Hi, we need an AC servo motor with a built-in encoder for the feed axes of machine tools. The buyers are machining shops that run their own machines and pay for every repair, so their own fitter must be able to change a dead encoder or a leaking shaft seal without touching the winding. Plan on 5,000 a year, at a middle price.

It has to give 3.5 kW at 3000 r/min, and 40 N m for accelerating. The amplifier supplies 151 V and 16 A at rated output, and up to 85 A in bursts. It reads 131,072 counts a turn over RS-422, feeds the encoder 5 V, and has a 3.6 V battery so that turns are still counted with the power off. It also wants the winding's temperature. The shaft must stand 2,060 N across it at mid-length and 980 N inward along it, as limits. Normal duty is a flexible coupling with under 500 N across, and there I want 20,000 hours at full speed. Expect coolant outside and gear oil at the mounting face; sealing is IP65.

It bolts to the usual 176 mm square face: four M12 on a 200 mm circle, a 114.3 mm pilot 3 mm high, and a plain 35 mm shaft standing out 79 mm. The cables already have MIL-DTL-5015 plugs, size 24 for power and size 22 for signals, and both come off the same side. Stay within 220 mm behind the face, 160 mm over the axis and 22 kg. We're a motor maker and can pay for dies and moulds at this volume, but our press frees only one piece a stroke, and fine alignment is done at a single bench away from the line.

---

**What the ratings ask for**

1. **Torque and current.** 3,500 W / 314 rad/s = 11.1 N m. At 16 A that needs 0.70 N m/A, so 40 N m takes about 57 A, inside the amplifier's 85 A.

2. **Shaft load.** The front bearing's middle lies 55.5 mm behind the side load, and the bearings are 115 mm apart. The front one takes 2,060 × 170.5 / 115 = 3,050 N and the rear one 990 N. So the front bearing sits in the bracket that bolts to the machine, and of this side load the frame carries only the rear reaction.

**Torque in a short body**

3. **Twelve wound teeth, eight magnet poles.** A distributed winding has overlapping end turns, which stand out further and lengthen the motor. Coils on single teeth stand only 12 mm past the stack, and the bearing hubs reach inside them.

4. **Turns.** I estimate 2.1 mWb a pole, still to be tested. The two magnet rows stand 30° apart electrically, which costs a factor of cos 15° = 0.966. At 200 Hz, 4.44 × 200 × 45 × 0.866 × 0.966 × 0.0021 = 70 V a phase, or 122 V between lines, which leaves room under 151 V. Each tooth gets 45 turns of 1.18 mm wire, with the four coils of a phase in parallel. Rated current is then 16 / 4 / 1.09 mm² = 3.7 A/mm². But 3 × 70 × 16 = 3,360 W falls short of 3.5 kW, so each tooth needs at least 47 turns, which raises the lines to 127 V; the measured flux must settle the number.

5. **Smooth feed.** Cogging repeats every 15°. Two rows of magnets, 7.5° apart, oppose each other's main ripple. The rotor sheet's key stands 3.75° off a pole and the rear half of the stack is turned over, so one die makes both halves.

6. **Holding the magnets.** At 3000 r/min a 47 g magnet pulls with 0.047 × 0.049 × 314² = about 230 N. Eight in a row put 8 × 230 / 2π = 290 N into a glass band of 42 × 0.4 mm, or 17 MPa. Band to stator leaves a 0.9 mm gap.

**A housing that grips the stator**

7. **Extruded frame between two cast brackets.** A cast frame, 118 mm deep with 1.2° of draft, would lose 2.5 mm a side from a wall that is 5.5 mm at the flats. An extrusion has no draft. It is 6063-T6, bored to 165 mm.

8. **Shrink fit.** The stack is 165.28 mm. At 200 °C the frame opens by 0.69 mm and the stack drops in. The loosest pair has 0.18 mm of shrink and lets go near 115 °C. Two 4 mm spring pins in a notch then hold the torque: 40 / 0.0825 = 485 N between them, where one alone takes about 5,600 N in shear.

**Shaft, bearings and thrust**

9. **C45 shaft.** Bending is worst at the 37.5 mm circlip groove: 32 × 2,060 × 46.5 / (π × 37.5³) = 18.5 MPa before the notch effect. A notch factor of 4 makes that 74 MPa, against some 200 MPa for C45 in rotating bending.

10. **Front bearing 6208, fixed.** A retainer with four M5 screws clamps its outer ring, so the ring cannot creep when the aluminium seat opens with heat. A circlip holds the inner ring. A 6308, 90 mm outside, would last longer, but it pushes the screws to a 100 mm circle and the retainer to about 112 mm. The winding's insulators are only 107.4 mm inside.

11. **Rear bearing 6206, sliding.** It runs in a steel sleeve that expands with it, and a wave spring preloads it: 103 N/mm × 1.8 mm = 185 N.

**An encoder the fitter can swap**

12. **Its own spindle and bearings.** A disc on the motor shaft costs less. But the shaft and the aluminium housing grow apart by 158 × 11.5×10⁻⁶ × 80 K = 0.15 mm, out of a 0.6 mm optical gap, and the disc would have to be centred on the finished motor. A separate encoder on two 688 bearings is aligned at the bench and exchanged whole.

13. **Play-free coupling.** An Oldham disc of phosphor bronze has 3.92 mm slots that spring onto 4 mm tongues, so it takes up offset without backlash.

14. **Counts.** A glass disc with 1,024 lines, interpolated 128 times, gives 131,072. A magnet on the spindle's end drives a turn counter that runs on the battery alone.

**Coolant outside, gear oil in front**

15. **Seals.** The lip seal's open side faces the machine's oil. Its track is 39.92 mm, so the 40 mm bearing passes without scratching it. O-rings of 2 mm cord sit in 1.5 mm grooves at both bracket spigots and both faces of the encoder base. Flat gaskets under the box and receptacles are squeezed from 1.5 to 1.15 mm, a limit set by metal lands round the screws.

16. **Earth.** The power receptacle's four screws run through the box into the frame. With the bare lands they bond all three, and the earth lead has its own M4 screw.

**Leads with slack**

17. Three phase leads rise through a grommet behind the stack. They and the earth lead lie in loops, so the receptacle lifts 40 mm for soldering. The signal wires have a loop that lets the cover come off. The winding thermistor's plug, 3.75 × 2.85 mm in body and 4.7 mm corner to corner, passes 5 mm holes in bracket and base, so no wire is cut when the encoder is changed.

**Making, at 5,000 a year**

- Brackets: A356, gravity die cast, then turned and drilled. The front one's flange corners are solid and 18 mm thick.
- Frame: extruded, sawn, bored and tapped.
- Connector box, encoder base and cover: A380, pressure die cast, with draft and machined joint faces.
- Stator and rotor sheets: 0.5 mm M400-50A from progressive dies. The press frees one piece a stroke, so the rotor sheet has its own strip and the stator's centre slug is scrap.
- Winding rings: copper, stamped and tinned. Bearing retainer: S355, stamped, drilled and tapped.
- Tooth insulators (PPS-GF40) and light holder (PBT-GF30): injection moulded. Slot wedges: cut from a profile.
- Shaft: turned, milled, hardened at the seal track, ground. Small encoder parts: turned from bar.
- Gaskets: die cut NBR. Lead grommet: moulded silicone.
- Bought: bearings, seals, magnets, code disc, lamp, receptacles, springs and screws.

**Assembly and service**

1. Bond the stack, fit insulators and liners, wind, push in the wedges, solder the rings, varnish.
2. Pin and heat the frame; drop in the stator from behind. The shrink strains the frame, so its registers and end faces get their last cut afterwards, on a mandrel in the stator's bore.
3. Build the rotor. Screw the front bearing into its bracket with the retainer in sight, press both onto the shaft, fit the circlip.
4. Guide the rotor in; fit the rear bracket, then the oil seal from outside.
5. Fit box, leads and power receptacle; add the encoder and close its cover.

To change the encoder, undo four cover screws and two plugs, pull out the slit bush round the thermistor's wires, undo four base screws, and pull the encoder off its coupling. The new one needs its zero stored with the rotor held by current. The oil seal comes out from the front with the motor off the machine.

**Check against the brief**

The model that follows still has 45 turns on each tooth, and its release waits for the new number.

- 3.5 kW, 40 N m, 151 V: with 45 turns the power at 16 A is missed by 4%. With the turns corrected, to be tested; the calculation covers torque and back EMF, not heating.
- 131,072 counts: to be tested; 1,024 × 128 gives the number. A disc 0.005 mm off centre at 17.5 mm radius errs by up to 59 arc seconds, about six counts.
- RS-422, 5 V feed, turn count on battery, winding temperature: to be tested.
- Shaft limits: met for strength; the inward 980 N goes through the front bearing's press fit, backed by the circlip, and puts 245 N on each of the retainer's M5 screws, which bear about 8,200 N in class 8.8. With about 29 kN of bearing capacity, the side load alone gives some 4,800 hours at full speed, and both limits together about 3,500. I accept this because they are limits, not duty.
- 20,000 hours on a coupling: to be tested. With 500 N across and the spring's 185 N, the front bearing's fatigue life is some 230,000 hours, so grease, the shaft seal and the sliding coupling decide. Grease life at running temperature, and the coupling's wear over 3.6×10⁹ × 0.05 mm = 180 km, must be worked out before release.
- IP65: to be tested.
- Mounting face, shaft and plugs: met; 176 mm square, four 13.5 mm holes on 200 mm, pilot 114.3 × 3 mm, shaft 35 × 79 mm, shells 24 and 22 on top.
- Length behind the face: met, 192 of 220 mm. Height over the axis: met, 141 of 160 mm. Mass: met, 19 of 22 kg.
- Encoder and seal change without touching the winding: met mechanically, but the amplifier's maker must be asked whether a fitter can store the new zero.
- Press and alignment bench: met, at the price of the scrapped slug.
- Middle price: not costed; parts and tools must be priced first.

Weak spots:
- Above about 115 °C only the pins hold the loosest stator against turning, and they do not hold it lengthwise. A stop behind the stack isn't in the model yet and must be added.
- The tightest shrink stretches the frame by up to 0.34 / 165 × 69,000 = 142 MPa on average, and more in its thin corners. 6063-T6 yields from about 170 MPa, so the corner stress must be calculated before release, and the wall thickened there if it is too high. First frames must be checked for permanent set.
- Inward thrust above 185 N overcomes the preload, and the shaft can then shift by the bearing's end play. The encoder's coupling has 0.6 mm free on each side of its disc for this.

design.py (build123d, millimetres) builds the pieces and their assembly, and ends with product, the parts list, where each made piece names the folder of its shop programs. Its other words: bodies: what moves as one, the first standing still; joins: how the copies of a body hold; joints: a tree, each at 0 in the pose drawn; cables: drawn only; order: each copy with the way it comes from, and how far; show: about six seconds of the product at work; stands: false if it is held, hung or bolted down; mounted: what a wall, door or bench holds; part_of: the larger machine; in_place: wound, tied or threaded where it sits; carries: the load of its use; yearly: how many are made in a year; spec: the ratings, loads, sizes and flows of such a product; drives: what moves each axis; tolerances: datums, sizes and fits that matter, by piece. Part 1 of 3:

FILE: design.py
"""AC servo motor, 3.5 kW at 3000 r/min, 176 mm flange, with an optical encoder.

Stations (names that end in _AT) are measured along the shaft from the flange face, positive toward
the shaft end. Round pieces have their z along the shaft and their y toward the receptacles.
"""

from functools import cache
from math import atan2, ceil, copysign, cos, degrees, radians, sin, sqrt, tan

from build123d import *


# ---- Die castings and threads
STOCK, GRAVITY_STOCK = 0.6, 1.2  # left on faces that are machined: pressure die, gravity die
DRAFT, CORE_DRAFT, CAST_R = 1.2, 2.5, 1.5  # the sides of the castings lean
LEAD_IN, SMALL_EDGE = 0.5, 0.3
PITCH = {2: 0.4, 2.5: 0.45, 3: 0.5, 4: 0.7, 5: 0.8, 8: 1.25}
TAP_DRILL = {2: 1.6, 2.5: 2.05, 3: 2.5, 4: 3.3, 5: 4.2, 8: 6.8}
CLEARANCE = {2: 2.4, 2.5: 2.9, 3: 3.4, 4: 4.5, 5: 5.5, 8: 9}
POINT = tan(radians(31))  # height of a 118 degree drill point for each mm of radius
GASKET_T, GASKET_GAP = 1.5, 1.15  # as cut, and as squeezed
LAND_D, LAND_PLAY = 5.4, 0.4  # a land round each screw stands through the gasket and sets its squeeze
CORD, GLAND_W, GLAND_DEPTH = 2, 2.65, 1.5  # O-ring cord and its groove, ISO 3601

# ---- Flange: the 176 mm servo mounting face, four M12 bolts, 114.3 mm pilot
FLANGE, FLANGE_CORNER_D, FLANGE_T, FLANGE_STEP = 176, 230, 18, 2
MOUNT_PCD, MOUNT_D = 200, 13.5
PILOT_D, PILOT_H = 114.3, 3
RING_GROOVE_D, RING_GROOVE_DEPTH = 107, 0.6
TIE_PCD, TIE_ANGLE, TIE_M, TIE_L = 182, 60, 8, 30  # bracket screws
NOTCH_W, NOTCH_AT = 19, -10
TIE_SEAT_D, TIE_SEAT_AT = 15, -11  # spot faces
AXIS_HEIGHT = FLANGE / 2

# ---- Frame
FRAME_AT, FRAME_L = -(FLANGE_T + FLANGE_STEP), 118
FLAT_W, HOLLOW_R, EDGE_R = 113, 18, 1.5
GROOVE_W, GROOVE_PITCH, GROOVE_DEPTH, GROOVE_R = 4, 8, 1.5, 0.4
TOP_GROOVES = [32 + k * GROOVE_PITCH for k in range(3)]
SIDE_GROOVES = [27 + k * GROOVE_PITCH for k in range(2)]
SEAM_W, SEAM_TOOL_D = 1, 8  # the ribs stop short of the brackets
FRONT_REGISTER_D, FRAME_BORE, REAR_REGISTER_D, FRAME_LEAD = 163, 165, 166, 1.4
SPIGOT_L, SPIGOT_PLAY, SPIGOT_WALL, GLAND_LAND = 9, 0.02, 4, 4.6
TIE_THREAD, TIE_DRILL = 22, 26
LEAD_SLOT_AT, LEAD_SLOT_W, LEAD_SLOT_L, LEAD_SLOT_R = -122.5, 24, 11, 4.5
GROMMET_WALL, GROMMET_LIP, GROMMET_BEAD = 1.2, 0.8, 0.5
STATOR_PINS_AT, STATOR_PIN_D, STATOR_PIN_L, STATOR_PIN_WALL = (-92, -102), 4, 8, 0.8  # ISO 8752
EARTH_AT, EARTH_X, EARTH_TURN, EARTH_M = -110, -15, 90, 4
LABEL_AT, LABEL_Y, LABEL_W, LABEL_H, LABEL_R, LABEL_T = -76, -4, 30, 25, 2, 0.2

# ---- Front bearing, seal and retainer
SEAL = (40, 60, 8)  # ISO 6194: shaft, bore, width
SEAL_AT, SEAL_LIP_D = PILOT_H - SEAL[2], 55
TRACK_D = 39.92  # the bearing passes over the seal's track without touching it
FRONT_BEARING = (40, 80, 18, 52.6, 69.8)  # 6208: bore, outside, width, shoulders of both rings
FRONT_BEARING_AT = -7
BEARING_PRESS, BEARING_PLAY = 0.01, 0.01  # k5 journals, H6 seats
BALL_SHARE, RACE_PLAY = 0.6, 0.04  # in every bearing
RETAINER_AT = FRONT_BEARING_AT - FRONT_BEARING[2]
RETAINER_D, RETAINER_BORE, RETAINER_T, RETAINER_GAP = 102, 71, 5, 0.25  # the gap stays open, so that the screws clamp the bearing
RETAINER_PCD, RETAINER_M, RETAINER_L, RETAINER_SINK_D, RETAINER_SINK_AT = 90, 5, 28, 13, -3.5
SEALING_WASHER = (5.2, 9, 1)  # DIN 7603 A
FRONT_HUB_D, FRONT_BOSS_D, FRONT_FLOOR_AT, FRONT_RIB_AT = 90, 14, -6, -16
RIBS, RIB_W = 8, 3.5
CIRCLIP_T, CIRCLIP_GROOVE_D, CIRCLIP_GROOVE_W = 1.75, 37.5, 1.85  # DIN 471, 40 mm

# ---- Stator: 12 teeth, 45 turns of 1.18 mm wire on each, all needle wound the same way
STACK_AT, STACK_L, SHEET_T = -32, 84, 0.5
SHEETS = round(STACK_L / SHEET_T)
STACK_END = STACK_AT - STACK_L
STATOR_BORE, TEETH = 107, 12
SHRINK_FIT = 0.28  # the frame outgrows the stack by 0.0019 mm a kelvin: the loosest pair grips up to 115 C; it is fitted at 200 C
TOOTH_W, TIP_U, YOKE_U, SLOT_MOUTH, SLOT_R = 15, 55.5, 72, 3.8, 0.6  # _U: out along a tooth's middle
PEG_U, PEG_D, PEG_L, PEG_PRESS, PEGS = 76.5, 3, 3, 0.06, 4
KEY_NOTCH_W, KEY_NOTCH_DEPTH, PUNCH_R = STATOR_PIN_D + 0.2, 3, 0.4  # runs over the stator pins as the stack goes in
CAP_T, CAP_SADDLE, CAP_H, CAP_D, CAP_IN_U = 2.4, 3.4, 12, 159, 53.7
CAP_IN_W, CAP_OUT_W, CAP_WALL, CAP_PLAY, CAP_POCKET = 23, 30, 1.5, 0.1, (12, 11, 1.2)
LINER_T, LINER_PLAY, LINER_R, LINER_LIP = 0.35, 0.02, 0.4, 4.9
LINER_L = STACK_L + 2 * (CAP_T - CAP_PLAY)  # stands out at both ends, and stops under the insulators' outer cheeks
WEDGE_W, WEDGE_T, WEDGE_WEB = 8.4, 0.8, 1
COIL_CLEAR, COIL_TIP_CLEAR, COIL_R, WIRE_D = 0.5, 1.2, 8, 1.18
COIL_GAP = SLOT_MOUTH  # the needle's lane, three wires wide; the turns fill two thirds of the room beside it
STAR_TAIL_U, PHASE_TAIL_U = 57.5, 70.1
BUS_IN_R, BUS_OUT_R, BUS_T, BUS_FILM_T, BUS_FILM_LAP = 60.5, 67.5, 1, 0.5, 0.8
TAB_W, TAB_HOLE_D, LEAD_TAB_W, LEAD_TAB_U, LEAD_HOLE_U, LEAD_HOLE_D = 4.5, 1.4, 7, 75.5, 72.6, 2.8
BUS_AT, BUS_PITCH = STACK_END - CAP_H, BUS_T + BUS_FILM_T
PHASES = (90, 120, 60)  # the first coils of V, U and W; each lead tab stands over the next slot
SENSOR_ANGLE, SENSOR_AT, SENSOR_R, SENSOR_ACROSS = 195, -125, 59, -1.2  # on the shoulder of one coil's end turns
SENSOR_D, SENSOR_L, SENSOR_SLEEVE_D, SENSOR_SLEEVE_L = 3, 10, 4, 13

# ---- Rotor: 8 poles, north and south in turn
POLES, ROTOR_D, MAGNET_U, MAGNET_W, MAGNET_R, MAGNET_PLAY = 8, 102, 47, 35, 52.2, 0.2
SKEW = 7.5  # between the two rows of magnets: half a period of the cogging torque
MAGNET_L, SEAT_R, BAND_T = STACK_L / 2, 0.3, 0.4
BALANCE_PCD, BALANCE_D = 76, 6
CORE_SEAT_D, CORE_PLAY, KEY_W, KEY_DEPTH, KEY_PLAY, KEY_R = 45, 0.06, 8, 3, 0.06, 0.5
CLAMP_D, CLAMP_T, CLAMP_PRESS = 66, 5, 0.06

# ---- Shaft
SHAFT_D, SHAFT_END, SHAFT_STEP_AT, SHAFT_CHAMFER, SHAFT_FILLET = 35, 79, 4, 1, 1
COLLAR_D, REAR_SHOULDER_D, RELIEF_W, RELIEF_DEPTH = 52, 37, 2, 0.3
REAR_BEARING = (30, 62, 16, 40.3, 54)  # 6206
REAR_BEARING_AT, STUB_AT, STUB_D, STUB_L, STUB_FLAT = -123, -139.5, 8, 6.5, 0.5
STUB_PLAY = 0.02
CENTRE_D, STUB_CENTRE_D = 6, 3  # 60 degree centre holes

# ---- Rear bracket
REAR_AT, REAR_T = FRAME_AT - FRAME_L, 10
SLEEVE_D, SLEEVE_PRESS = 66, 0.09  # the steel sleeve that the rear bearing slides in
SPRING_GAP, SPRING_T, SPRING_W, SPRING_FREE = 2, 0.8, 4.5, 3.8  # 103 N/mm: 185 N at 950 MPa
SPRING_WAVES, SPRING_SET = 3, 0.2
REAR_HUB_D, REAR_FLOOR, REAR_RIB, REAR_BOSS_D, REAR_BOSS = 77, -5.5, -0.5, 10, 5
ENCODER_REGISTER_D = 54
WIRE_WAY_R, WIRE_WAY_D, WIRE_WAY_SLANT, WIRE_WAY_L = 33.6, 5, 45, 14  # the thermistor's plug passes it
BUSH_BORE, BUSH_L, BUSH_PRESS = 2.4, 6, 0.1

# ---- Encoder base and cover
BASE_AT, BASE_T, BASE_W, BASE_CORNER_D = REAR_AT - REAR_T, 10, 86, 112
BASE_PCD, BASE_M, BASE_L, BASE_SINK_D, BASE_SINK = 98, 4, 12, 8, 4.5
BASE_THREAD, BASE_DRILL = 8.5, 10.5
BASE_SPIGOT_L, BASE_ROOM_D, BASE_HUB_D, DECK_D, DECK, DECK_T = 4, 48, 22, 62, -24, 4
BASE_CORE_IN_D, BASE_CORE_OUT_D, BASE_CORE_DEPTH = 56, 74, 7.5
CORNER_CORE_TO, CORNER_CORE_Y, CORNER_CORE_D, CORNER_CORE_DEPTH = 41.2, 29.4, 83.4, 4.5
FACE_RING_D, FACE_GLAND_W = 79, 2.7  # middle of the 77 x 2 O-rings
SMALL_BEARING = (8, 16, 5, 10.6, 14)  # 688
SMALL_BEARING_AT, SMALL_LIP_D, SMALL_LIP_T, BOND_GAP = -158, 14, 1, 0.02
SPACER_L, SPACER_PLAY, OUTER_SPACER_BORE = 4, 0.04, 13  # between the two bearings
WASHER_GAP, SMALL_SPRING_T, SMALL_SPRING_W, SMALL_SPRING_FREE = 1, 0.25, 1.2, 1.4  # 50 N/mm: 20 N at 1010 MPa
COVER_REGISTER_D, COVER_REGISTER_L, COVER_PLAY = 74, 2, 0.1
COVER_AT, COVER_L, COVER_D, COVER_WALL, COVER_FLANGE_T, COVER_EDGE_R = BASE_AT - BASE_T, 34, 79, 2.5, 4, 2
COVER_END_T, COVER_FACE_TO = 3, 43.4
EAR_FROM, EAR_TO = -24, 30.5
COVER_PCD, COVER_ANGLE, COVER_M, COVER_SCREW_L = 93, 34, 3, 10
NECK_AT, NECK_D, NECK_BORE, NECK_FLOOR, NECK_WAY_D, NECK_BLEND = -171, 37, 32.6, 46, 30, 1.5
PAD_W, PAD_TOP, PAD_T, PAD_R, PAD_BOSS_D, PAD_BOSS_H = 42.4, 58.2, 5.7, 3, 4.8, 2.5

# ---- Inside the encoder
COUPLING_D, HUB_L, TONGUE_W, TONGUE_H, TONGUE_LEAD = 20, STUB_L, 4, 4, 0.6
OLDHAM_L, OLDHAM_GAP, OLDHAM_BORE, OLDHAM_WEB = 8, 0.6, 15, 0.8
OLDHAM_SLOT = TONGUE_W - 0.08  # each web is a spring that closes its slot on the greased tongue with 10 N, at 190 MPa, hot or cold
OLDHAM_AT = STUB_AT - HUB_L - OLDHAM_GAP
SPINDLE_AT, SPINDLE_HEAD_L, NOSE_D = OLDHAM_AT - OLDHAM_L - OLDHAM_GAP, 2, 10.4
SET_SCREW_M, SET_SCREW_L = 3, 6
DISC_HUB_AT = SMALL_BEARING_AT - 2 * SMALL_BEARING[2] - SPACER_L
DISC_HUB_D, DISC_HUB_L, DISC_HUB_NOSE = 18, 8, 1.3
DISC_AT, DISC_D, DISC_BORE, DISC_T, TRACK_R = -174.5, 39, 13, 1, 17.5  # its chrome side runs 0.6 over the detector chip
DISC_FLOAT = 0.4  # room to centre the tracks before the disc is bonded
COUNTER_MAGNET_AT, COUNTER_MAGNET_L = -181, 2.5
DECK_AT = BASE_AT + DECK
HOLDER_H, HOLDER_WALL, HOLDER_PCD, HOLDER_ANGLE, HOLDER_BOSS_D, HOLDER_M, HOLDER_SCREW_L = 10, 1.8, 52, 35, 6, 2.5, 16
HOLDER_THREAD, HOLDER_DRILL = 6, 7.5
SHELF_W, SHELF_T, LAMP_TUBE_D, LAMP_PLAY = 32, 1.8, 8, 0.3
LAMP_D, LAMP_H, LAMP_RIM_D, LAMP_RIM_T = 4.7, 5.5, 5.4, 0.5  # TO-46 can
BOARD_AT, BOARD_D, BOARD_T, BOARD_HOLE_D = DECK_AT - HOLDER_H, 62, 1.2, 2.7
DETECTOR_W, DETECTOR_FROM, DETECTOR_TO, DETECTOR_T, DETECTOR_R = 35, 11.5, 28.6, 1, 2
DETECTOR_SCREW_X, DETECTOR_SCREW_Y, DETECTOR_M, DETECTOR_HOLE_D = 14.5, -17.3, 2, 2.4
DETECTOR_THREAD, DETECTOR_DRILL, DETECTOR_BOSS_D, DETECTOR_BOSS_L = 5, 6.5, 6, 5
BOSS_CORE_R, BOSS_CORE_ANGLE, BOSS_CORE_D, BOSS_CORE_L = 27, 43, 3.6, 9  # where these bosses meet the wall
DOWEL_X, DOWEL_Y, DOWEL_D, DOWEL_L, DOWEL_IN, DOWEL_PRESS = 13.3, -22.4, 2.5, 18, 4, 0.01  # ISO 2338; they set the detector, and guide light holder and main board
DOWEL_DRILL_D, DOWEL_DRILL, DOWEL_FIT, DOWEL_GUIDE = 2.3, 5, 2.55, 2.8
LINK_Y, LINK_PINS, LINK_PITCH, LINK_HOLE_D, LINK_TAIL = -24.5, 16, 1.27, 0.65, 0.6
LINK_W, LINK_PIN, LINK_SOCKET_H, LINK_ENGAGE = 2.1, 0.4, 4.4, 3.2
RELIEF_POCKET = (23, 4, 1.2)  # under the pin strip's tails
LAMP_PITCH, LAMP_HOLE_D = 2.54, 0.7
SOCKET_PITCH, SOCKET_L, SOCKET_H, PLUG_OUT = 1.25, 4.05, 4.25, 2  # JST GH
SIGNAL_WAYS, SIGNAL_MOUTH_Y = 8, 28.5
SENSOR_WAYS, SENSOR_MOUTH_X, SENSOR_MOUTH_Y = 2, -26, -7

# ---- Connector box: x along the shaft, z up, origin under the receptacle
BOX_AT, BOX_BACK, BOX_FRONT, BOX_FRONT_TOP, BOX_W, BOX_H = -111, -24, 36, 31, 47.4, 27.5
BOX_BULGE, BOX_EDGE_R = 1.1, 1.5
BOX_WALL, BOX_ROOF, BOX_MOUTH_D, BOX_MOUTH_DRAFT, BOX_ROOM_R = 3.5, 4, 35.6, 2, 3
BOX_POST_D, BOX_SCREW_L = 6.6, 40  # the receptacle's four screws run down through posts in the box into the frame

# ---- Receptacles, MIL-DTL-5015 box mount: thread, flange, hole spacing, hole, barrel, rear stub, height of the pins
POWER = dict(thread=38.1, flange=44.5, holes=34.9, hole=3.7, barrel=20.6, stub=34, pins=18.6)  # shell 24, 1 1/2-18 UNEF
SIGNAL = dict(thread=34.9, flange=41.3, holes=31.8, hole=3.2, barrel=19, stub=31, pins=13)  # shell 22, 1 3/8-18 UNEF
SHELL_PITCH, SHELL_FLANGE_T, SHELL_R, SHELL_STUB_L, SHELL_M, SHELL_SCREW_L = 25.4 / 18, 2.5, 3, 4.5, 3, 10
INSERT_TOP, CUP_L, WASHER_T = 4, 4, 0.5
COLLAR_H, COLLAR_NOTCHES, COLLAR_NOTCH = 3.5, 18, (2, 3.6, 2.5)  # at the foot of the power receptacle's barrel
POWER_PIN_D, SIGNAL_PIN_D = 3.6, 1.6  # contact sizes 8 and 16
SPRING_WASHERS = {3: (3.1, 5.6, 1), 4: (4.1, 7, 1.2), 8: (8.1, 12.7, 2)}  # DIN 7980: bore, outside, height
TERMINAL_T, TERMINAL_L, TERMINAL_D = 1, 14, 5.4

# ---- Leads of FEP-insulated wire; a corner is (station, across, height over the axis)
POWER_LEAD_D, SIGNAL_LEAD_D, SENSOR_LEAD_D, BEND = 3.3, 1, 1, 3.25  # BEND: radius in diameters
POWER_CORNERS = {  # each lead lies in a loop in the box, so that the receptacle lifts 40 mm for soldering
    "red": [(-114, -55, 65), (-137, -23, 70), (-122, -3, 80), (-121, -15, 100), (-85, -13, 112), (-100, 15, 92), (-116, -6, 100)],
    "white": [(-120, -16, 78), (-121, -3, 80), (-120, 20, 100), (-94, 1, 105), (-102, -22, 101), (-124, -1, 95)],
    "black": [(-118, 19, 76.5), (-128, -3, 83), (-92, -10, 117), (-90, 15, 96), (-118, 9, 97)],
    "green": [(-107, 21, 91), (-77, -2, 90), (-108, -15, 97), (-107, 7, 103)],
}
SENSOR_LANE_R = 45
LOOP_AT, LOOP_BACK, LOOP_R, LOOP_PITCH, LOOP_ANGLES, LOOP_TOP = -165, -182.5, 34.4, 1.5, (21, 47, 72), 34.5  # the signal leads' slack, round the light holder

DOWN = (Align.CENTER, Align.CENTER, Align.MAX)
UP = (Align.CENTER, Align.CENTER, Align.MIN)


def slope(angle):
    return tan(radians(angle))


def polar(radius, angle):
    return radius * cos(radians(angle)), radius * sin(radians(angle))


def circle_of(pcd, count, start):
    return [polar(pcd / 2, start + k * 360 / count) for k in range(count)]


def square_of(spacing):
    return [(x * spacing / 2, y * spacing / 2) for x, y in ((1, 1), (-1, 1), (-1, -1), (1, -1))]


def row_of(count, pitch):
    return [(k - (count - 1) / 2) * pitch for k in range(count)]


TIE_HOLES = circle_of(TIE_PCD, 4, TIE_ANGLE)
MOUNT_HOLES = circle_of(MOUNT_PCD, 4, 45)
RETAINER_HOLES = circle_of(RETAINER_PCD, 4, 45)
BASE_HOLES = circle_of(BASE_PCD, 4, 45)
COVER_HOLES = circle_of(COVER_PCD, 4, COVER_ANGLE)
HOLDER_HOLES = [polar(HOLDER_PCD / 2, turn + side * HOLDER_ANGLE) for turn in (0, 180) for side in (-1, 1)]
DETECTOR_HOLES = [(side * DETECTOR_SCREW_X, DETECTOR_SCREW_Y) for side in (-1, 1)]
DOWEL_HOLES = [(side * DOWEL_X, DOWEL_Y) for side in (-1, 1)]
LINK_HOLES = [(x, LINK_Y) for x in row_of(LINK_PINS, LINK_PITCH)]
BOX_POSTS = square_of(POWER["holes"])
WIRE_WAY = polar(WIRE_WAY_R, SENSOR_ANGLE)
TOOTH_ANGLES = [k * 360 / TEETH for k in range(TEETH)]
MAGNET_ANGLES = [k * 360 / POLES + side * SKEW / 2 for side in (-1, 1) for k in range(POLES)]  # front row, rear row
HALF_SLOT = 180 / TEETH
POWER_PINS = [(0, 0), *circle_of(19, 6, 0)]  # insert 24-10
SIGNAL_PINS = [(0, 0), *circle_of(9.8, 6, 0), *circle_of(19.4, 12, 15)]  # insert 22-14


# ---- Sketches and features that several pieces share
def outline(points, plane=Plane.XY):
    """A closed outline; a corner with a third number is rounded by it."""
    with BuildSketch(plane) as sketch:
        with BuildLine():
            Polyline(*[p[:2] for p in points], close=True)
        make_face()
        for x, y, radius in (p for p in points if len(p) == 3):
            fillet(sketch.vertices().sort_by_distance((x, y, 0))[0], radius)
    return sketch.sketch


def facing_back(z):
    """A plane at z that looks toward -z; its y runs the other way."""
    return Plane(origin=(0, 0, z), x_dir=(1, 0, 0), z_dir=(0, 0, -1))


def turned(profile, mode=Mode.ADD):
    """Revolves a half section, given as (diameter, z), about z."""
    revolve(outline([(d / 2, *rest) for d, *rest in profile], Plane.XZ), Axis.Z, mode=mode)


def pin(d, height, draft, mode=Mode.ADD):
    """A cone on the current locations, d at z = 0, that narrows toward z = height."""
    Cone(d / 2, d / 2 - abs(height) * slope(draft), abs(height), align=UP, rotation=(180 * (height < 0), 0, 0), mode=mode)


def drilled(d, depth):
    """A hole down from the current locations."""
    Cylinder(d / 2, depth, align=DOWN, mode=Mode.SUBTRACT)


def pointed(d, depth):
    """A blind hole that ends in the drill's point."""
    drilled(d, depth)
    with Locations((0, 0, -depth)):
        Cone(0, d / 2, d / 2 * POINT, align=DOWN, mode=Mode.SUBTRACT)


def tapped(m, thread, drill):
    """A blind tapped hole down from the current locations."""
    drilled(m, thread)
    pointed(TAP_DRILL[m], drill)


def cast_land(way=1):
    """The stock for a land, on the current locations."""
    pin(LAND_D + STOCK, way * GASKET_GAP, 2 * CORE_DRAFT)


def frame_outline(plane):
    half, flat = FLANGE / 2, FLAT_W / 2
    quarter = [(half, flat, EDGE_R), (flat, flat, HOLLOW_R), (flat, half, EDGE_R)]
    return outline([(c * x - s * y, s * x + c * y, r) for c, s in ((1, 0), (0, 1), (-1, 0), (0, -1)) for x, y, r in quarter], plane)


def cut_square(width, corner_d, plane):
    with BuildSketch(plane) as sketch:
        Rectangle(width, width)
        Circle(corner_d / 2, mode=Mode.INTERSECT)
    return sketch.sketch


def ribs(inner_d, outer_d, floor, top):
    """Radial ribs with draft and rounded crests, from a pocket's floor."""
    way = 1 if top > floor else -1
    root = RIB_W / 2 + (abs(top - floor) + 1) * slope(CORE_DRAFT)
    for k in range(RIBS):
        plane = Plane.YZ.rotated((0, 0, k * 360 / RIBS)).offset(inner_d / 2)
        section = [(-root, floor - way), (root, floor - way), (RIB_W / 2, top, 1), (-RIB_W / 2, top, 1)]
        extrude(outline(section, plane), (outer_d - inner_d) / 2, dir=plane.z_dir)


def spigot_profile(register_d, face, way):
    """A bracket's spigot with its O-ring groove, from its tip to the joint face."""
    d, root = register_d - SPIGOT_PLAY, register_d - 2 * GLAND_DEPTH
    near, far, tip = face + way * GLAND_LAND, face + way * (GLAND_LAND + GLAND_W), face + way * SPIGOT_L
    return [(d - 2 * LEAD_IN, tip), (d, tip - way * LEAD_IN), (d, far), (root, far), (root, near), (d, near), (d, face)]


# ---- Housing
FRONT_HUB_AT = RETAINER_AT + RETAINER_GAP
FRONT_SHUT_AT = SEAL_AT - 1  # where the two cores of the centre meet
FRONT_SEAT_D = FRONT_BEARING[1] + BEARING_PLAY
FRONT_BORE = [(FRONT_SEAT_D + 2 * LEAD_IN, FRONT_HUB_AT), (FRONT_SEAT_D, FRONT_HUB_AT + LEAD_IN), (FRONT_SEAT_D, FRONT_BEARING_AT),
              (FRONT_BEARING[4], FRONT_BEARING_AT), (SEAL_LIP_D, FRONT_BEARING_AT + LEAD_IN)]
SEAL_BORE = [(SEAL[1] + 2 * LEAD_IN, PILOT_H), (SEAL[1], PILOT_H - LEAD_IN), (SEAL[1], SEAL_AT), (SEAL_LIP_D, SEAL_AT)]
PILOT = [(PILOT_D - 2 * LEAD_IN, PILOT_H), (PILOT_D, PILOT_H - LEAD_IN), (PILOT_D, 0), (FLANGE_CORNER_D + 2, 0)]


@cache
def front_bracket_casting():
    s, inward = GRAVITY_STOCK, 2 * slope(CORE_DRAFT)
    tip, hub = FRAME_AT - SPIGOT_L - s, FRONT_HUB_AT - s
    room, spigot = FRONT_REGISTER_D - 2 * SPIGOT_WALL - 1, FRONT_REGISTER_D + 2 * s
    with BuildPart() as casting:
        extrude(cut_square(FLANGE, FLANGE_CORNER_D, Plane.XY.offset(-FLANGE_T)), FLANGE_T + s, taper=DRAFT)
        extrude(frame_outline(facing_back(-FLANGE_T)), FLANGE_STEP + s, taper=DRAFT)
        turned([(0, 0), (PILOT_D + 2 * s + 0.3, 0), (PILOT_D + 2 * s, PILOT_H + s), (0, PILOT_H + s)])
        turned([(0, FRAME_AT), (spigot + 0.4, FRAME_AT), (spigot, tip), (0, tip)])
        # Pocket round the bearing hub, with ribs and screw bosses
        turned([(0, tip), (room, tip), (room - (FRONT_FLOOR_AT - tip) * inward, FRONT_FLOOR_AT, 2 * CAST_R),
                (FRONT_HUB_D + (FRONT_FLOOR_AT - hub) * inward, FRONT_FLOOR_AT, 2 * CAST_R), (FRONT_HUB_D, hub), (0, hub)], Mode.SUBTRACT)
        ribs(FRONT_HUB_D - 2, room + 2, FRONT_FLOOR_AT, FRONT_RIB_AT)
        with Locations(*[(x, y, hub) for x, y in RETAINER_HOLES]):
            pin(FRONT_BOSS_D, FRONT_FLOOR_AT + 1 - hub, -CORE_DRAFT)
        seat, lip = FRONT_BEARING[1] - 2 * s, SEAL_LIP_D - 2 * s
        turned([(0, hub), (seat, hub), (seat - 1.4, FRONT_BEARING_AT - s, CAST_R), (lip, FRONT_BEARING_AT - s), (lip - 0.2, FRONT_SHUT_AT),
                (lip + 0.6, PILOT_H + s), (0, PILOT_H + s)], Mode.SUBTRACT)
        # Notches for the bracket screws, open to the nearest edge
        flare = (s - NOTCH_AT) * inward
        with BuildSketch(facing_back(s)):
            for k, (x, y) in enumerate(TIE_HOLES):
                with Locations(Location((x, -y), -90 - 90 * k)), Locations((NOTCH_W / 2, 0)):
                    SlotCenterToCenter(NOTCH_W, NOTCH_W + flare / 2)
        extrude(amount=s - NOTCH_AT, taper=CORE_DRAFT, mode=Mode.SUBTRACT)
        with Locations(*[(x, y, -FLANGE_T) for x, y in MOUNT_HOLES]):  # cored, and drilled out later
            pin(MOUNT_D - 2 * s, FLANGE_T + s, CORE_DRAFT, Mode.SUBTRACT)
    return casting.part


def make_front_bracket():
    far, tip = FLANGE_CORNER_D + 2, FRAME_AT - SPIGOT_L
    room = FRONT_REGISTER_D - 4 * SPIGOT_WALL
    with BuildPart() as bracket:
        add(front_bracket_casting())
        turned([(0, tip - 2), (0, PILOT_H + 2), (far, PILOT_H + 2), *PILOT[::-1], *SEAL_BORE, *FRONT_BORE[::-1], (room, FRONT_HUB_AT), (room, tip),
                *spigot_profile(FRONT_REGISTER_D, FRAME_AT, -1), (far, FRAME_AT), (far, tip - 2)], Mode.SUBTRACT)
        turned([(RING_GROOVE_D - 2 * RING_GROOVE_DEPTH, PILOT_H), (RING_GROOVE_D, PILOT_H - RING_GROOVE_DEPTH),
                (RING_GROOVE_D + 2 * RING_GROOVE_DEPTH, PILOT_H)], Mode.SUBTRACT)
        with Locations(*MOUNT_HOLES):
            drilled(MOUNT_D, FLANGE_T + 1)
        with Locations(*TIE_HOLES):
            drilled(TIE_SEAT_D, -TIE_SEAT_AT)
            drilled(CLEARANCE[TIE_M], 1 - FRAME_AT)
        with Locations(*[(x, y, PILOT_H) for x, y in RETAINER_HOLES]):
            drilled(RETAINER_SINK_D, PILOT_H - RETAINER_SINK_AT)
            drilled(CLEARANCE[RETAINER_M], PILOT_H - RETAINER_AT)
    return bracket.part


FRAME_SHOULDER = STACK_AT - FRAME_AT
FRAME_STEP = SPIGOT_L + LEAD_IN - FRAME_L
# Both registers and end faces get their last cut on a mandrel in the shrunk-in stator; here they are finished with the bore
FRAME_PROFILE = [(REAR_REGISTER_D + FRAME_LEAD, -FRAME_L), (REAR_REGISTER_D, FRAME_LEAD - FRAME_L), (REAR_REGISTER_D, FRAME_STEP), (FRAME_BORE, FRAME_STEP + 2 * LEAD_IN),
                 (FRAME_BORE, FRAME_SHOULDER), (FRONT_REGISTER_D, FRAME_SHOULDER), (FRONT_REGISTER_D, -FRAME_LEAD), (FRONT_REGISTER_D + FRAME_LEAD, 0)]
FRAME_SIDES = [(0, TOP_GROOVES), (90, SIDE_GROOVES), (180, TOP_GROOVES), (270, SIDE_GROOVES)]
BOX_TAPS = [(y, BOX_AT + x) for x, y in BOX_POSTS]  # across, station


def frame_section():
    """The outside of the extrusion."""
    with BuildSketch() as section:
        add(frame_outline(Plane.XY))
        for turn, grooves in FRAME_SIDES:
            with Locations(Rot(0, 0, turn)), Locations(*[(side * x, FLANGE / 2) for x in grooves for side in (-1, 1)]):
                RectangleRounded(GROOVE_W, 2 * GROOVE_DEPTH, GROOVE_R, mode=Mode.SUBTRACT)
    return section.sketch


def make_frame():
    top = Plane(origin=(0, FLANGE / 2, -FRAME_AT), x_dir=(-1, 0, 0), z_dir=(0, 1, 0))  # x across, y the station
    with BuildPart() as frame:
        extrude(frame_section(), FRAME_L, dir=(0, 0, -1))
        turned([(0, -FRAME_L), *FRAME_PROFILE, (0, 0)], Mode.SUBTRACT)
        for end in (0, SEAM_W - FRAME_L):
            with BuildSketch(Plane.XY.offset(end)):
                for turn, grooves in FRAME_SIDES:
                    start, y = grooves[0] + GROOVE_W / 2, FLANGE / 2 - GROOVE_DEPTH + SEAM_TOOL_D / 2
                    with Locations(Rot(0, 0, turn)), Locations(*[(side * (start + FLAT_W / 4), y) for side in (-1, 1)]):
                        SlotCenterToCenter(FLAT_W / 2, SEAM_TOOL_D)
            extrude(amount=-SEAM_W, mode=Mode.SUBTRACT)
        with Locations(*TIE_HOLES, *[Pos(x, y, -FRAME_L) * Rot(180, 0, 0) for x, y in TIE_HOLES]):
            tapped(TIE_M, TIE_THREAD, TIE_DRILL)
        # Under the connector box: lead slot, box and earth screws, stator pins
        wall = FLANGE / 2 - sqrt((FRAME_BORE / 2) ** 2 - (BOX_W / 2) ** 2)
        with BuildSketch(top):
            with Locations((0, LEAD_SLOT_AT)):
                RectangleRounded(LEAD_SLOT_W, LEAD_SLOT_L, LEAD_SLOT_R)
            with Locations(*BOX_TAPS):
                Circle(SHELL_M / 2)
            with Locations((-EARTH_X, EARTH_AT)):
                Circle(EARTH_M / 2)
            with Locations(*[(0, at) for at in STATOR_PINS_AT]):
                Circle(STATOR_PIN_D / 2)
        extrude(amount=-wall, mode=Mode.SUBTRACT)
    return frame.part


REAR_HUB = REAR_BEARING_AT - REAR_AT
REAR_SEAT = REAR_HUB - REAR_BEARING[2] - SPRING_GAP
REAR_SEAT_D = REAR_BEARING[1] + BEARING_PLAY
SLEEVE_L = REAR_HUB - REAR_SEAT
REAR_SHUT = REAR_SEAT - 2
REAR_BORE = [(SLEEVE_D + 2 * LEAD_IN, REAR_HUB), (SLEEVE_D, REAR_HUB - LEAD_IN), (SLEEVE_D, REAR_SEAT), (ENCODER_REGISTER_D, REAR_SEAT),
             (ENCODER_REGISTER_D, LEAD_IN - REAR_T), (ENCODER_REGISTER_D + 2 * LEAD_IN, -REAR_T)]
REAR_WIRE_WAY = Plane(origin=(*WIRE_WAY, -REAR_T), z_dir=(*polar(slope(WIRE_WAY_SLANT), SENSOR_ANGLE), 1))  # from inside the O-ring to outside the hub


@cache
def rear_bracket_casting():
    s, inward = GRAVITY_STOCK, 2 * slope(CORE_DRAFT)
    tip, hub, back = SPIGOT_L + s, REAR_HUB + s, -REAR_T - s
    room, spigot = REAR_REGISTER_D - 2 * SPIGOT_WALL, REAR_REGISTER_D + 2 * s
    with BuildPart() as casting:
        extrude(frame_outline(facing_back(s)), s - back, taper=DRAFT + 0.3)
        # Spigot, pocket, bearing hub, ribs and the bosses for the encoder
        turned([(0, 0), (spigot + 0.4, 0), (spigot, tip), (REAR_HUB_D - 2, tip), (REAR_HUB_D - 2, hub), (0, hub)])
        turned([(room, tip), (room - (tip - REAR_FLOOR) * inward, REAR_FLOOR, 2 * CAST_R), (0, REAR_FLOOR), (0, hub), (room, hub)], Mode.SUBTRACT)
        foot = REAR_HUB_D + (hub - REAR_FLOOR) * inward
        turned([(0, REAR_FLOOR - 1), (foot + 6, REAR_FLOOR - 1), (foot + 6, REAR_FLOOR), (foot, REAR_FLOOR, CAST_R), (REAR_HUB_D, hub), (0, hub)])
        ribs(REAR_HUB_D - 2, room + 2, REAR_FLOOR, REAR_RIB)
        with Locations(*[(x, y, REAR_BOSS) for x, y in BASE_HOLES]):
            pin(REAR_BOSS_D, REAR_FLOOR - 1 - REAR_BOSS, -CORE_DRAFT)
        seat, hole = SLEEVE_D - 2 * s, ENCODER_REGISTER_D - 2 * s
        turned([(0, hub), (seat, hub), (seat - 1.4, REAR_SEAT + s, CAST_R), (hole, REAR_SEAT + s), (hole - 0.4, REAR_SHUT), (hole, back), (0, back)], Mode.SUBTRACT)
    return casting.part


def make_rear_bracket():
    far, room = FLANGE_CORNER_D, REAR_REGISTER_D - 4 * SPIGOT_WALL
    with BuildPart() as bracket:
        add(rear_bracket_casting())
        turned([(0, -REAR_T - 2), (far, -REAR_T - 2), (far, -REAR_T), *REAR_BORE[::-1], (room, REAR_HUB), (room, SPIGOT_L),
                *spigot_profile(REAR_REGISTER_D, 0, 1), (far, 0), (far, REAR_HUB + 2), (0, REAR_HUB + 2)], Mode.SUBTRACT)
        with Locations(*TIE_HOLES):
            drilled(CLEARANCE[TIE_M], REAR_T)
        with Locations(*[Pos(x, y, -REAR_T) * Rot(180, 0, 0) for x, y in BASE_HOLES]):
            tapped(BASE_M, BASE_THREAD, BASE_DRILL)
        with Locations(REAR_WIRE_WAY.offset(WIRE_WAY_L)):
            drilled(WIRE_WAY_D, WIRE_WAY_L + WIRE_WAY_D)
    return bracket.part


def make_bearing_sleeve():
    # Its bore is honed to size once it is pressed in
    with BuildPart() as sleeve:
        add(ring(REAR_SEAT_D, SLEEVE_D + SLEEVE_PRESS, SLEEVE_L))
        chamfer(sleeve.edges().filter_by(GeomType.CIRCLE), LEAD_IN)
    return sleeve.part


def make_bearing_retainer():
    with BuildPart() as retainer:
        with BuildSketch():
            Circle(RETAINER_D / 2)
            Circle(RETAINER_BORE / 2, mode=Mode.SUBTRACT)
            with Locations(*RETAINER_HOLES):
                Circle(RETAINER_M / 2, mode=Mode.SUBTRACT)
        extrude(amount=RETAINER_T)
    return retainer.part


def make_rating_label():
    with BuildPart() as label:
        with BuildSketch():
            RectangleRounded(LABEL_W, LABEL_H, LABEL_R)
        extrude(amount=LABEL_T)
    return label.part


# ---- Connector box
def box_room(z):
    """The inside of the box at height z."""
    side = z * slope(CORE_DRAFT)
    back, front = BOX_BACK + BOX_WALL + side, BOX_FRONT - BOX_WALL - z * (BOX_FRONT - BOX_FRONT_TOP) / BOX_H
    with BuildSketch(Plane.XY.offset(z)) as room:
        with Locations(((back + front) / 2, 0)):
            RectangleRounded(front - back, BOX_W - 2 * (BOX_WALL + side), BOX_ROOM_R)
    return room.sketch


def box_posts(d, reach, plane):
    """The four posts round the screws, each joined to its side wall."""
    with BuildSketch(plane) as posts:
        for x, y in BOX_POSTS:
            with Locations((x, y)):
                Circle(d / 2)
            with Locations((x, y + copysign(reach / 2, y))):
                Rectangle(d, reach)
    return posts.sketch


@cache
def connector_box_casting():
    low, high, roof = -STOCK, BOX_H + STOCK, BOX_H - BOX_ROOF
    lean = (high - low) * slope(DRAFT)
    with BuildPart() as casting:
        with BuildSketch(Plane.XZ):
            with BuildLine():
                Polyline((BOX_FRONT_TOP, high), (BOX_BACK + lean, high), (BOX_BACK, low), (BOX_FRONT, low))
                ThreePointArc((BOX_FRONT, low), ((BOX_FRONT + BOX_FRONT_TOP) / 2 + BOX_BULGE, BOX_H / 2), (BOX_FRONT_TOP, high))
            make_face()
        extrude(amount=BOX_W, both=True)
        extrude(outline([(-BOX_W / 2, low), (BOX_W / 2, low), (BOX_W / 2 - lean, high), (lean - BOX_W / 2, high)], Plane.YZ), BOX_W, both=True, mode=Mode.INTERSECT)
        fillet([edge for edge in casting.edges() if edge.bounding_box().size.Z > BOX_H], BOX_EDGE_R)
        # Room, posts and lands
        loft([box_room(low), box_room(roof)], ruled=True, mode=Mode.SUBTRACT)
        tall = roof + 1 - low
        extrude(box_posts(BOX_POST_D + 2 * tall * slope(DRAFT + 0.3), BOX_WALL + 1.2, facing_back(roof + 1)), tall, taper=DRAFT + 0.3)
        for z, way in ((low, -1), (high, 1)):
            with Locations(*[(x, y, z) for x, y in BOX_POSTS]):
                cast_land(way)
        with Locations((0, 0, high)):
            pin(BOX_MOUTH_D, roof - high, BOX_MOUTH_DRAFT, Mode.SUBTRACT)
    return casting.part


def make_connector_box():
    with BuildPart() as box:
        add(connector_box_casting())
        split(bisect_by=Plane.XY, keep=Keep.TOP)
        split(bisect_by=Plane.XY.offset(BOX_H), keep=Keep.BOTTOM)
        with Locations(*[(x, y, BOX_H + GASKET_GAP) for x, y in BOX_POSTS]):
            Cylinder(LAND_D / 2, BOX_H + 2 * GASKET_GAP, align=DOWN)
            drilled(CLEARANCE[SHELL_M], BOX_H + 2 * GASKET_GAP)
    return box.part


def make_box_gasket():
    lug = LAND_D + LAND_PLAY + 4
    with BuildPart() as gasket:
        with BuildSketch() as sketch:
            with Locations(((BOX_BACK + BOX_FRONT) / 2, 0)):
                RectangleRounded(BOX_FRONT - BOX_BACK, BOX_W, BOX_EDGE_R)
            add(box_room(0), mode=Mode.SUBTRACT)
            add(box_posts(lug, BOX_WALL, Plane.XY))
            fillet([v for v in sketch.faces()[0].inner_wires()[0].vertices() if v.X < BOX_FRONT - 2 * BOX_WALL and (abs(v.Y) > BOX_W / 2 - BOX_WALL - 0.1 or v.X < BOX_BACK + BOX_WALL + 0.1)], 1)
            with Locations(*BOX_POSTS):
                Circle((LAND_D + LAND_PLAY) / 2, mode=Mode.SUBTRACT)
        extrude(amount=GASKET_T)
    return gasket.part


def receptacle_gasket(shell):
    with BuildPart() as gasket:
        with BuildSketch():
            RectangleRounded(shell["flange"], shell["flange"], SHELL_R)
            Circle(shell["stub"] / 2 + 0.3, mode=Mode.SUBTRACT)
            with Locations(*square_of(shell["holes"])):
                Circle((LAND_D + LAND_PLAY) / 2, mode=Mode.SUBTRACT)
        extrude(amount=GASKET_T)
    return gasket.part


def make_power_gasket():
    return receptacle_gasket(POWER)


def make_signal_gasket():
    return receptacle_gasket(SIGNAL)


def make_lead_grommet():
    """Lines the frame's lead slot, with a lip outside and a bead inside; x runs along the shaft, z = 0 is the frame's flat."""
    def slot(grow, z):
        with BuildSketch(Plane.XY.offset(z)) as sketch:
            RectangleRounded(LEAD_SLOT_L + 2 * grow, LEAD_SLOT_W + 2 * grow, LEAD_SLOT_R + grow)
        return sketch.sketch

    def bore(radius, mode):
        with Locations((0, 0, -AXIS_HEIGHT)):
            Cylinder(radius, 2 * LEAD_SLOT_L, rotation=(0, 90, 0), mode=mode)

    with BuildPart() as grommet:
        extrude(slot(GROMMET_BEAD, 0), -LEAD_SLOT_L)
        bore(FRAME_BORE / 2, Mode.INTERSECT)
        extrude(slot(0, 0), -LEAD_SLOT_L)
        extrude(slot(GROMMET_LIP, 0), GROMMET_WALL)
        bore(FRAME_BORE / 2 - GROMMET_WALL, Mode.SUBTRACT)
        extrude(slot(-GROMMET_WALL, GROMMET_WALL), -2 * LEAD_SLOT_L, mode=Mode.SUBTRACT)
    return grommet.part


# ---- Stator
def across(u, gap=0):
    """How far the side of a tooth's sector lies from the tooth's middle at u, less a gap."""
    return u * slope(HALF_SLOT) - gap / cos(radians(HALF_SLOT))


def on_tooth(u, v, angle):
    c, s = cos(radians(angle)), sin(radians(angle))
    return u * c - v * s, u * s + v * c


def stator_slot():
    """A slot on the x axis with its mouth, reaching into the bore."""
    tip, root = [on_tooth(u, -TOOTH_W / 2, HALF_SLOT) for u in (TIP_U, YOKE_U)]
    yoke = YOKE_U / cos(radians(HALF_SLOT)), 0
    mouth = on_tooth(TIP_U, -across(TIP_U, SLOT_MOUTH / 2), HALF_SLOT)
    half = [(STATOR_BORE / 2 - 2, SLOT_MOUTH / 2), (*mouth, SLOT_R), (*tip, SLOT_R), (*root, SLOT_R)]
    return [*half, (*yoke, SLOT_R), *[(x, -y, *r) for x, y, *r in half[::-1]]]


def make_stator_lamination():
    with BuildPart() as lamination:
        with BuildSketch():
            Circle((FRAME_BORE + SHRINK_FIT) / 2)
            Circle(STATOR_BORE / 2, mode=Mode.SUBTRACT)
            slot = outline(stator_slot())
            with PolarLocations(0, TEETH, HALF_SLOT):
                add(slot, mode=Mode.SUBTRACT)
            with PolarLocations(PEG_U, TEETH):
                Circle(PEG_D / 2, mode=Mode.SUBTRACT)
            with PolarLocations(FRAME_BORE / 2, 4):
                RectangleRounded(2 * KEY_NOTCH_DEPTH, KEY_NOTCH_W, PUNCH_R, mode=Mode.SUBTRACT)
        extrude(amount=SHEET_T)
    return lamination.part


def beside_slot(u, v, side):
    """A point of the tooth on one side of the slot that lies on the x axis; v runs from the tooth's middle toward the slot."""
    return on_tooth(u, -side * v, side * HALF_SLOT)


def liner_face(depth, radius):
    """The corners of a face of the liner, depth inside the slot, from one lip round to the other."""
    near, far, flank = TIP_U + depth, YOKE_U - depth, TOOTH_W / 2 + depth
    half = lambda side: [beside_slot(near, TOOTH_W / 2 + LINER_LIP, side), (*beside_slot(near, flank, side), radius), (*beside_slot(far, flank, side), radius)]
    return [*half(-1), (far / cos(radians(HALF_SLOT)), 0, radius), *half(1)[::-1]]


def make_slot_liner():
    """One folded sheet that lines the whole slot on the x axis; z = 0 is the middle of the stack."""
    section = [*liner_face(LINER_PLAY, LINER_R + LINER_T), *liner_face(LINER_PLAY + LINER_T, LINER_R)[::-1]]
    with BuildPart() as liner:
        extrude(outline(section), LINER_L / 2, both=True)
    return liner.part


def wedge_section():
    """A head that lies on both lips of the liner and shuts the slot's mouth, and a web that parts the two phases."""
    under = TIP_U + 2 * LINER_PLAY + LINER_T
    along = lambda u, y: (u - y * sin(radians(HALF_SLOT))) / cos(radians(HALF_SLOT))
    half = [(along(under, WEDGE_W / 2), WEDGE_W / 2), (along(under + WEDGE_T, WEDGE_W / 2), WEDGE_W / 2), (along(under + WEDGE_T, WEDGE_WEB / 2), WEDGE_WEB / 2),
            (along(YOKE_U - COIL_CLEAR, WEDGE_WEB / 2), WEDGE_WEB / 2)]
    return [(along(under, 0), 0), *half, *[(x, -y) for x, y in half[::-1]]]


def make_slot_wedge():
    with BuildPart() as wedge:
        extrude(outline(wedge_section()), LINER_L / 2, both=True)
    return wedge.part


def make_tooth_insulator():
    """Lies on one end of the stack: a plate with the teeth's outline, on each tooth a saddle for the wire and two cheeks, and pegs."""
    half, near, far, lean = TOOTH_W / 2 - CAP_PLAY, TIP_U - CAP_PLAY, YOKE_U + CAP_PLAY, 0.6
    cheek = YOKE_U - COIL_CLEAR
    side = [(CAP_IN_U, CAP_IN_W / 2 + 0.3), (near, CAP_IN_W / 2 + 0.3), (near, half), (far + 1, half)]
    finger = outline([*side, *[(u, -v) for u, v in side[::-1]]])
    with BuildPart() as saddle:
        extrude(outline([(-half, CAP_T - 1), (half, CAP_T - 1), (half, CAP_SADDLE, 0.9), (-half, CAP_SADDLE, 0.9)], Plane.YZ.offset(near - 0.5)), cheek - near + 1.2, dir=(1, 0, 0))
    with BuildPart() as cap:
        with BuildSketch():
            Circle(CAP_D / 2)
            RegularPolygon(far, TEETH, major_radius=False, rotation=HALF_SLOT, mode=Mode.SUBTRACT)
            with PolarLocations(0, TEETH):
                add(finger)
        extrude(amount=CAP_T)
        with BuildSketch(Plane.XY.offset(CAP_T)):
            with PolarLocations(near - CAP_PLAY - CAP_WALL / 2, TEETH):
                Rectangle(CAP_WALL, CAP_IN_W)
            with PolarLocations(cheek + CAP_WALL / 2 + 0.2, TEETH):
                Rectangle(CAP_WALL + 0.4, CAP_OUT_W)
        extrude(amount=CAP_H - CAP_T, taper=lean)
        with PolarLocations(0, TEETH):
            add(saddle.part)
        with PolarLocations((near + far) / 2, TEETH):
            Box(*CAP_POCKET, align=UP, mode=Mode.SUBTRACT)
        with PolarLocations(PEG_U, PEGS):
            Cylinder((PEG_D + PEG_PRESS) / 2, PEG_L, align=DOWN)
        chamfer(cap.edges().group_by(Axis.Z)[0], LEAD_IN)
    return cap.part

def make_stator_coil():
    """The wound wire on the tooth along x, with its two tails; z = 0 is the middle of the stack."""
    with BuildPart() as coil:
        for u in (TIP_U + COIL_TIP_CLEAR, YOKE_U - COIL_CLEAR):
            with BuildSketch(Plane.YZ.offset(u)):
                RectangleRounded(2 * across(u, COIL_GAP / 2), STACK_L + 2 * CAP_H, COIL_R)
        loft(ruled=True)
        with BuildSketch(Plane.YZ):
            RectangleRounded(TOOTH_W + 2 * COIL_CLEAR, STACK_L + 2 * CAP_SADDLE, 1)
        extrude(amount=YOKE_U, mode=Mode.SUBTRACT)
        with Locations(*[(u, 0, -STACK_L / 2 - CAP_H) for u in (STAR_TAIL_U, PHASE_TAIL_U)]):
            Cylinder(WIRE_D / 2, 4 * BUS_PITCH + 0.8, align=DOWN)
    return coil.part


def bus_ring(tail_u, count, lead_tab):
    with BuildPart() as ring:
        with BuildSketch() as sketch:
            Circle(BUS_OUT_R)
            Circle(BUS_IN_R, mode=Mode.SUBTRACT)
            middle = (BUS_IN_R + BUS_OUT_R) / 2
            with PolarLocations((tail_u + middle) / 2, count):
                SlotCenterToCenter(abs(tail_u - middle), TAB_W)
            if lead_tab:
                with PolarLocations((middle + LEAD_TAB_U) / 2, 1, HALF_SLOT):
                    RectangleRounded(LEAD_TAB_U - middle, LEAD_TAB_W, 1.5)
                with PolarLocations(LEAD_HOLE_U, 1, HALF_SLOT):
                    Circle(LEAD_HOLE_D / 2, mode=Mode.SUBTRACT)
            on_rim = lambda v: min(abs(Vector(v).length - r) for r in (BUS_IN_R, BUS_OUT_R)) < 0.001
            fillet([v for v in sketch.vertices() if on_rim(v) and abs(v.Y) > 0.1], 0.4)
            with PolarLocations(tail_u, count):
                Circle(TAB_HOLE_D / 2, mode=Mode.SUBTRACT)
        extrude(amount=BUS_T)
    return ring.part


def make_phase_ring():
    return bus_ring(PHASE_TAIL_U, TEETH // 3, True)


def make_star_ring():
    return bus_ring(STAR_TAIL_U, TEETH, False)


def ring(bore, outside, height):
    with BuildPart() as part:
        with BuildSketch():
            Circle(outside / 2)
            Circle(bore / 2, mode=Mode.SUBTRACT)
        extrude(amount=height)
    return part.part


def make_ring_insulator():
    return ring(2 * (BUS_IN_R - BUS_FILM_LAP), 2 * (BUS_OUT_R + BUS_FILM_LAP), BUS_FILM_T)


# ---- Shaft and rotor
JOURNAL_D, REAR_JOURNAL_D = FRONT_BEARING[0] + BEARING_PRESS, REAR_BEARING[0] + BEARING_PRESS
CLAMP_AT = STACK_END - CLAMP_T
KEYWAY_FROM = STACK_AT + 0.5  # the middle of its round end, in the collar
SHAFT_TAIL = STUB_AT - STUB_L
TRACK_AT = FRONT_BEARING_AT + CIRCLIP_GROOVE_W / 2
SHAFT_FRONT = [(SHAFT_D - 2 * SHAFT_CHAMFER, SHAFT_END), (SHAFT_D, SHAFT_END - SHAFT_CHAMFER), (SHAFT_D, SHAFT_STEP_AT, SHAFT_FILLET),
               (TRACK_D - 1.2, SHAFT_STEP_AT), (TRACK_D, SHAFT_STEP_AT - 1.5), (TRACK_D, TRACK_AT), (JOURNAL_D, TRACK_AT - LEAD_IN), (JOURNAL_D, RETAINER_AT),
               (COLLAR_D - 2 * LEAD_IN, RETAINER_AT), (COLLAR_D, RETAINER_AT - LEAD_IN)]
SHAFT_REAR = [(STUB_D - STUB_PLAY - 2 * LEAD_IN, SHAFT_TAIL), (STUB_D - STUB_PLAY, SHAFT_TAIL + LEAD_IN), (STUB_D - STUB_PLAY, STUB_AT),
              (REAR_JOURNAL_D - 2 * LEAD_IN, STUB_AT), (REAR_JOURNAL_D, STUB_AT + LEAD_IN), (REAR_JOURNAL_D, REAR_BEARING_AT),
              (REAR_SHOULDER_D, REAR_BEARING_AT), (REAR_SHOULDER_D, CLAMP_AT - LEAD_IN), (CORE_SEAT_D - 2 * LEAD_IN, CLAMP_AT - LEAD_IN),
              (CORE_SEAT_D, CLAMP_AT), (CORE_SEAT_D, STACK_AT), (COLLAR_D, STACK_AT)]
SHAFT_GROOVES = [(CIRCLIP_GROOVE_D, FRONT_BEARING_AT, FRONT_BEARING_AT + CIRCLIP_GROOVE_W),  # root, from, to
                 (FRONT_BEARING[0] - 2 * RELIEF_DEPTH, RETAINER_AT, RETAINER_AT + RELIEF_W),
                 (CORE_SEAT_D - 2 * RELIEF_DEPTH, STACK_AT - RELIEF_W, STACK_AT),
                 (REAR_BEARING[0] - 2 * RELIEF_DEPTH, REAR_BEARING_AT - RELIEF_W, REAR_BEARING_AT)]


def keyway():
    """For the tabs of the rotor laminations, run out into the collar."""
    start, end = KEYWAY_FROM, CLAMP_AT - KEY_W
    with BuildPart() as way:
        with BuildSketch(Plane(origin=(0, CORE_SEAT_D / 2 - KEY_DEPTH, 0), x_dir=(0, 0, 1), z_dir=(0, 1, 0))):
            with Locations(((start + end) / 2, 0)):
                SlotCenterToCenter(start - end, KEY_W)
        extrude(amount=COLLAR_D)
        fillet(way.edges().group_by(Axis.Y)[0], KEY_R)
    return way.part


def make_shaft():
    deep = lambda d: d / 2 / slope(30)
    with BuildPart() as shaft:
        turned([(0, SHAFT_END - deep(CENTRE_D)), (CENTRE_D, SHAFT_END), *SHAFT_FRONT, *SHAFT_REAR[::-1],
                (STUB_CENTRE_D, SHAFT_TAIL), (0, SHAFT_TAIL + deep(STUB_CENTRE_D))])
        for root, start, end in SHAFT_GROOVES:  # circlip groove and grinding reliefs
            turned([(root, start), (root + 4, start), (root + 4, end), (root, end)], Mode.SUBTRACT)
        add(keyway(), mode=Mode.SUBTRACT)
        with Locations((0, STUB_D / 2 - STUB_FLAT, STUB_AT - LEAD_IN)):  # flat for the set screw
            Box(STUB_D, STUB_D, STUB_L, align=(Align.CENTER, Align.MIN, Align.MAX), mode=Mode.SUBTRACT)
    return shaft.part


def make_rotor_lamination():
    """Its key stands half the skew off a pole, and the rear half of the stack is turned over."""
    with BuildPart() as lamination:
        with BuildSketch() as sketch:
            Circle(ROTOR_D / 2)
            with PolarLocations(MAGNET_U + 5, POLES):
                RectangleRounded(10, MAGNET_W + MAGNET_PLAY, SEAT_R, mode=Mode.SUBTRACT)
            Circle((CORE_SEAT_D + CORE_PLAY) / 2, mode=Mode.SUBTRACT)
            with Locations(Rot(0, 0, SKEW / 2)), Locations((0, CORE_SEAT_D / 2 + 0.3)):
                RectangleRounded(KEY_W - KEY_PLAY, 2 * KEY_DEPTH, PUNCH_R)
            with PolarLocations(BALANCE_PCD / 2, POLES):
                Circle(BALANCE_D / 2, mode=Mode.SUBTRACT)
        extrude(amount=SHEET_T)
    return lamination.part


CLAMP_BORE = CORE_SEAT_D - CLAMP_PRESS


def make_clamp_ring():
    with BuildPart() as clamp:
        add(ring(CLAMP_BORE, CLAMP_D, CLAMP_T))
        chamfer(clamp.edges().filter_by(GeomType.CIRCLE), LEAD_IN)
    return clamp.part


def make_rotor_magnet():
    with BuildPart() as magnet:
        with BuildSketch() as sketch:
            Circle(MAGNET_R)
            with Locations((MAGNET_U, 0)):
                Rectangle(10, MAGNET_W, align=(Align.MIN, Align.CENTER), mode=Mode.INTERSECT)
            chamfer(sketch.vertices().group_by(Axis.X)[0], 0.4)
        extrude(amount=MAGNET_L)
    return magnet.part


# ---- Encoder
BASE_SEAT = SMALL_BEARING_AT - BASE_AT
BASE_LIP = DISC_HUB_AT - BASE_AT
BASE_TOP = BASE_LIP - SMALL_LIP_T
BASE_SHUT = BASE_LIP - SMALL_LIP_T / 2
BASE_SPIGOT_D, BASE_REGISTER_D = ENCODER_REGISTER_D - SPIGOT_PLAY, COVER_REGISTER_D - COVER_PLAY
BASE_STEP = -BASE_T - COVER_REGISTER_L
BASE_FRONT = [(BASE_SPIGOT_D - 2 * LEAD_IN, BASE_SPIGOT_L), (BASE_SPIGOT_D, BASE_SPIGOT_L - LEAD_IN), (BASE_SPIGOT_D, 0), (BASE_CORNER_D + 2, 0)]
BASE_SEAT_D = SMALL_BEARING[1] + BOND_GAP
BASE_BORE = [(BASE_SEAT_D + 2 * SMALL_EDGE, BASE_SEAT), (BASE_SEAT_D, BASE_SEAT - SMALL_EDGE), (BASE_SEAT_D, BASE_LIP), (SMALL_LIP_D, BASE_LIP), (SMALL_LIP_D, BASE_TOP)]
BASE_BACK = [(BASE_HUB_D - 2, BASE_TOP), (BASE_HUB_D - 2, DECK), (DECK_D, DECK), (DECK_D, BASE_STEP), (BASE_REGISTER_D - 2 * LEAD_IN, BASE_STEP),
             (BASE_REGISTER_D, BASE_STEP + LEAD_IN), (BASE_REGISTER_D, -BASE_T), (BASE_CORNER_D + 2, -BASE_T)]
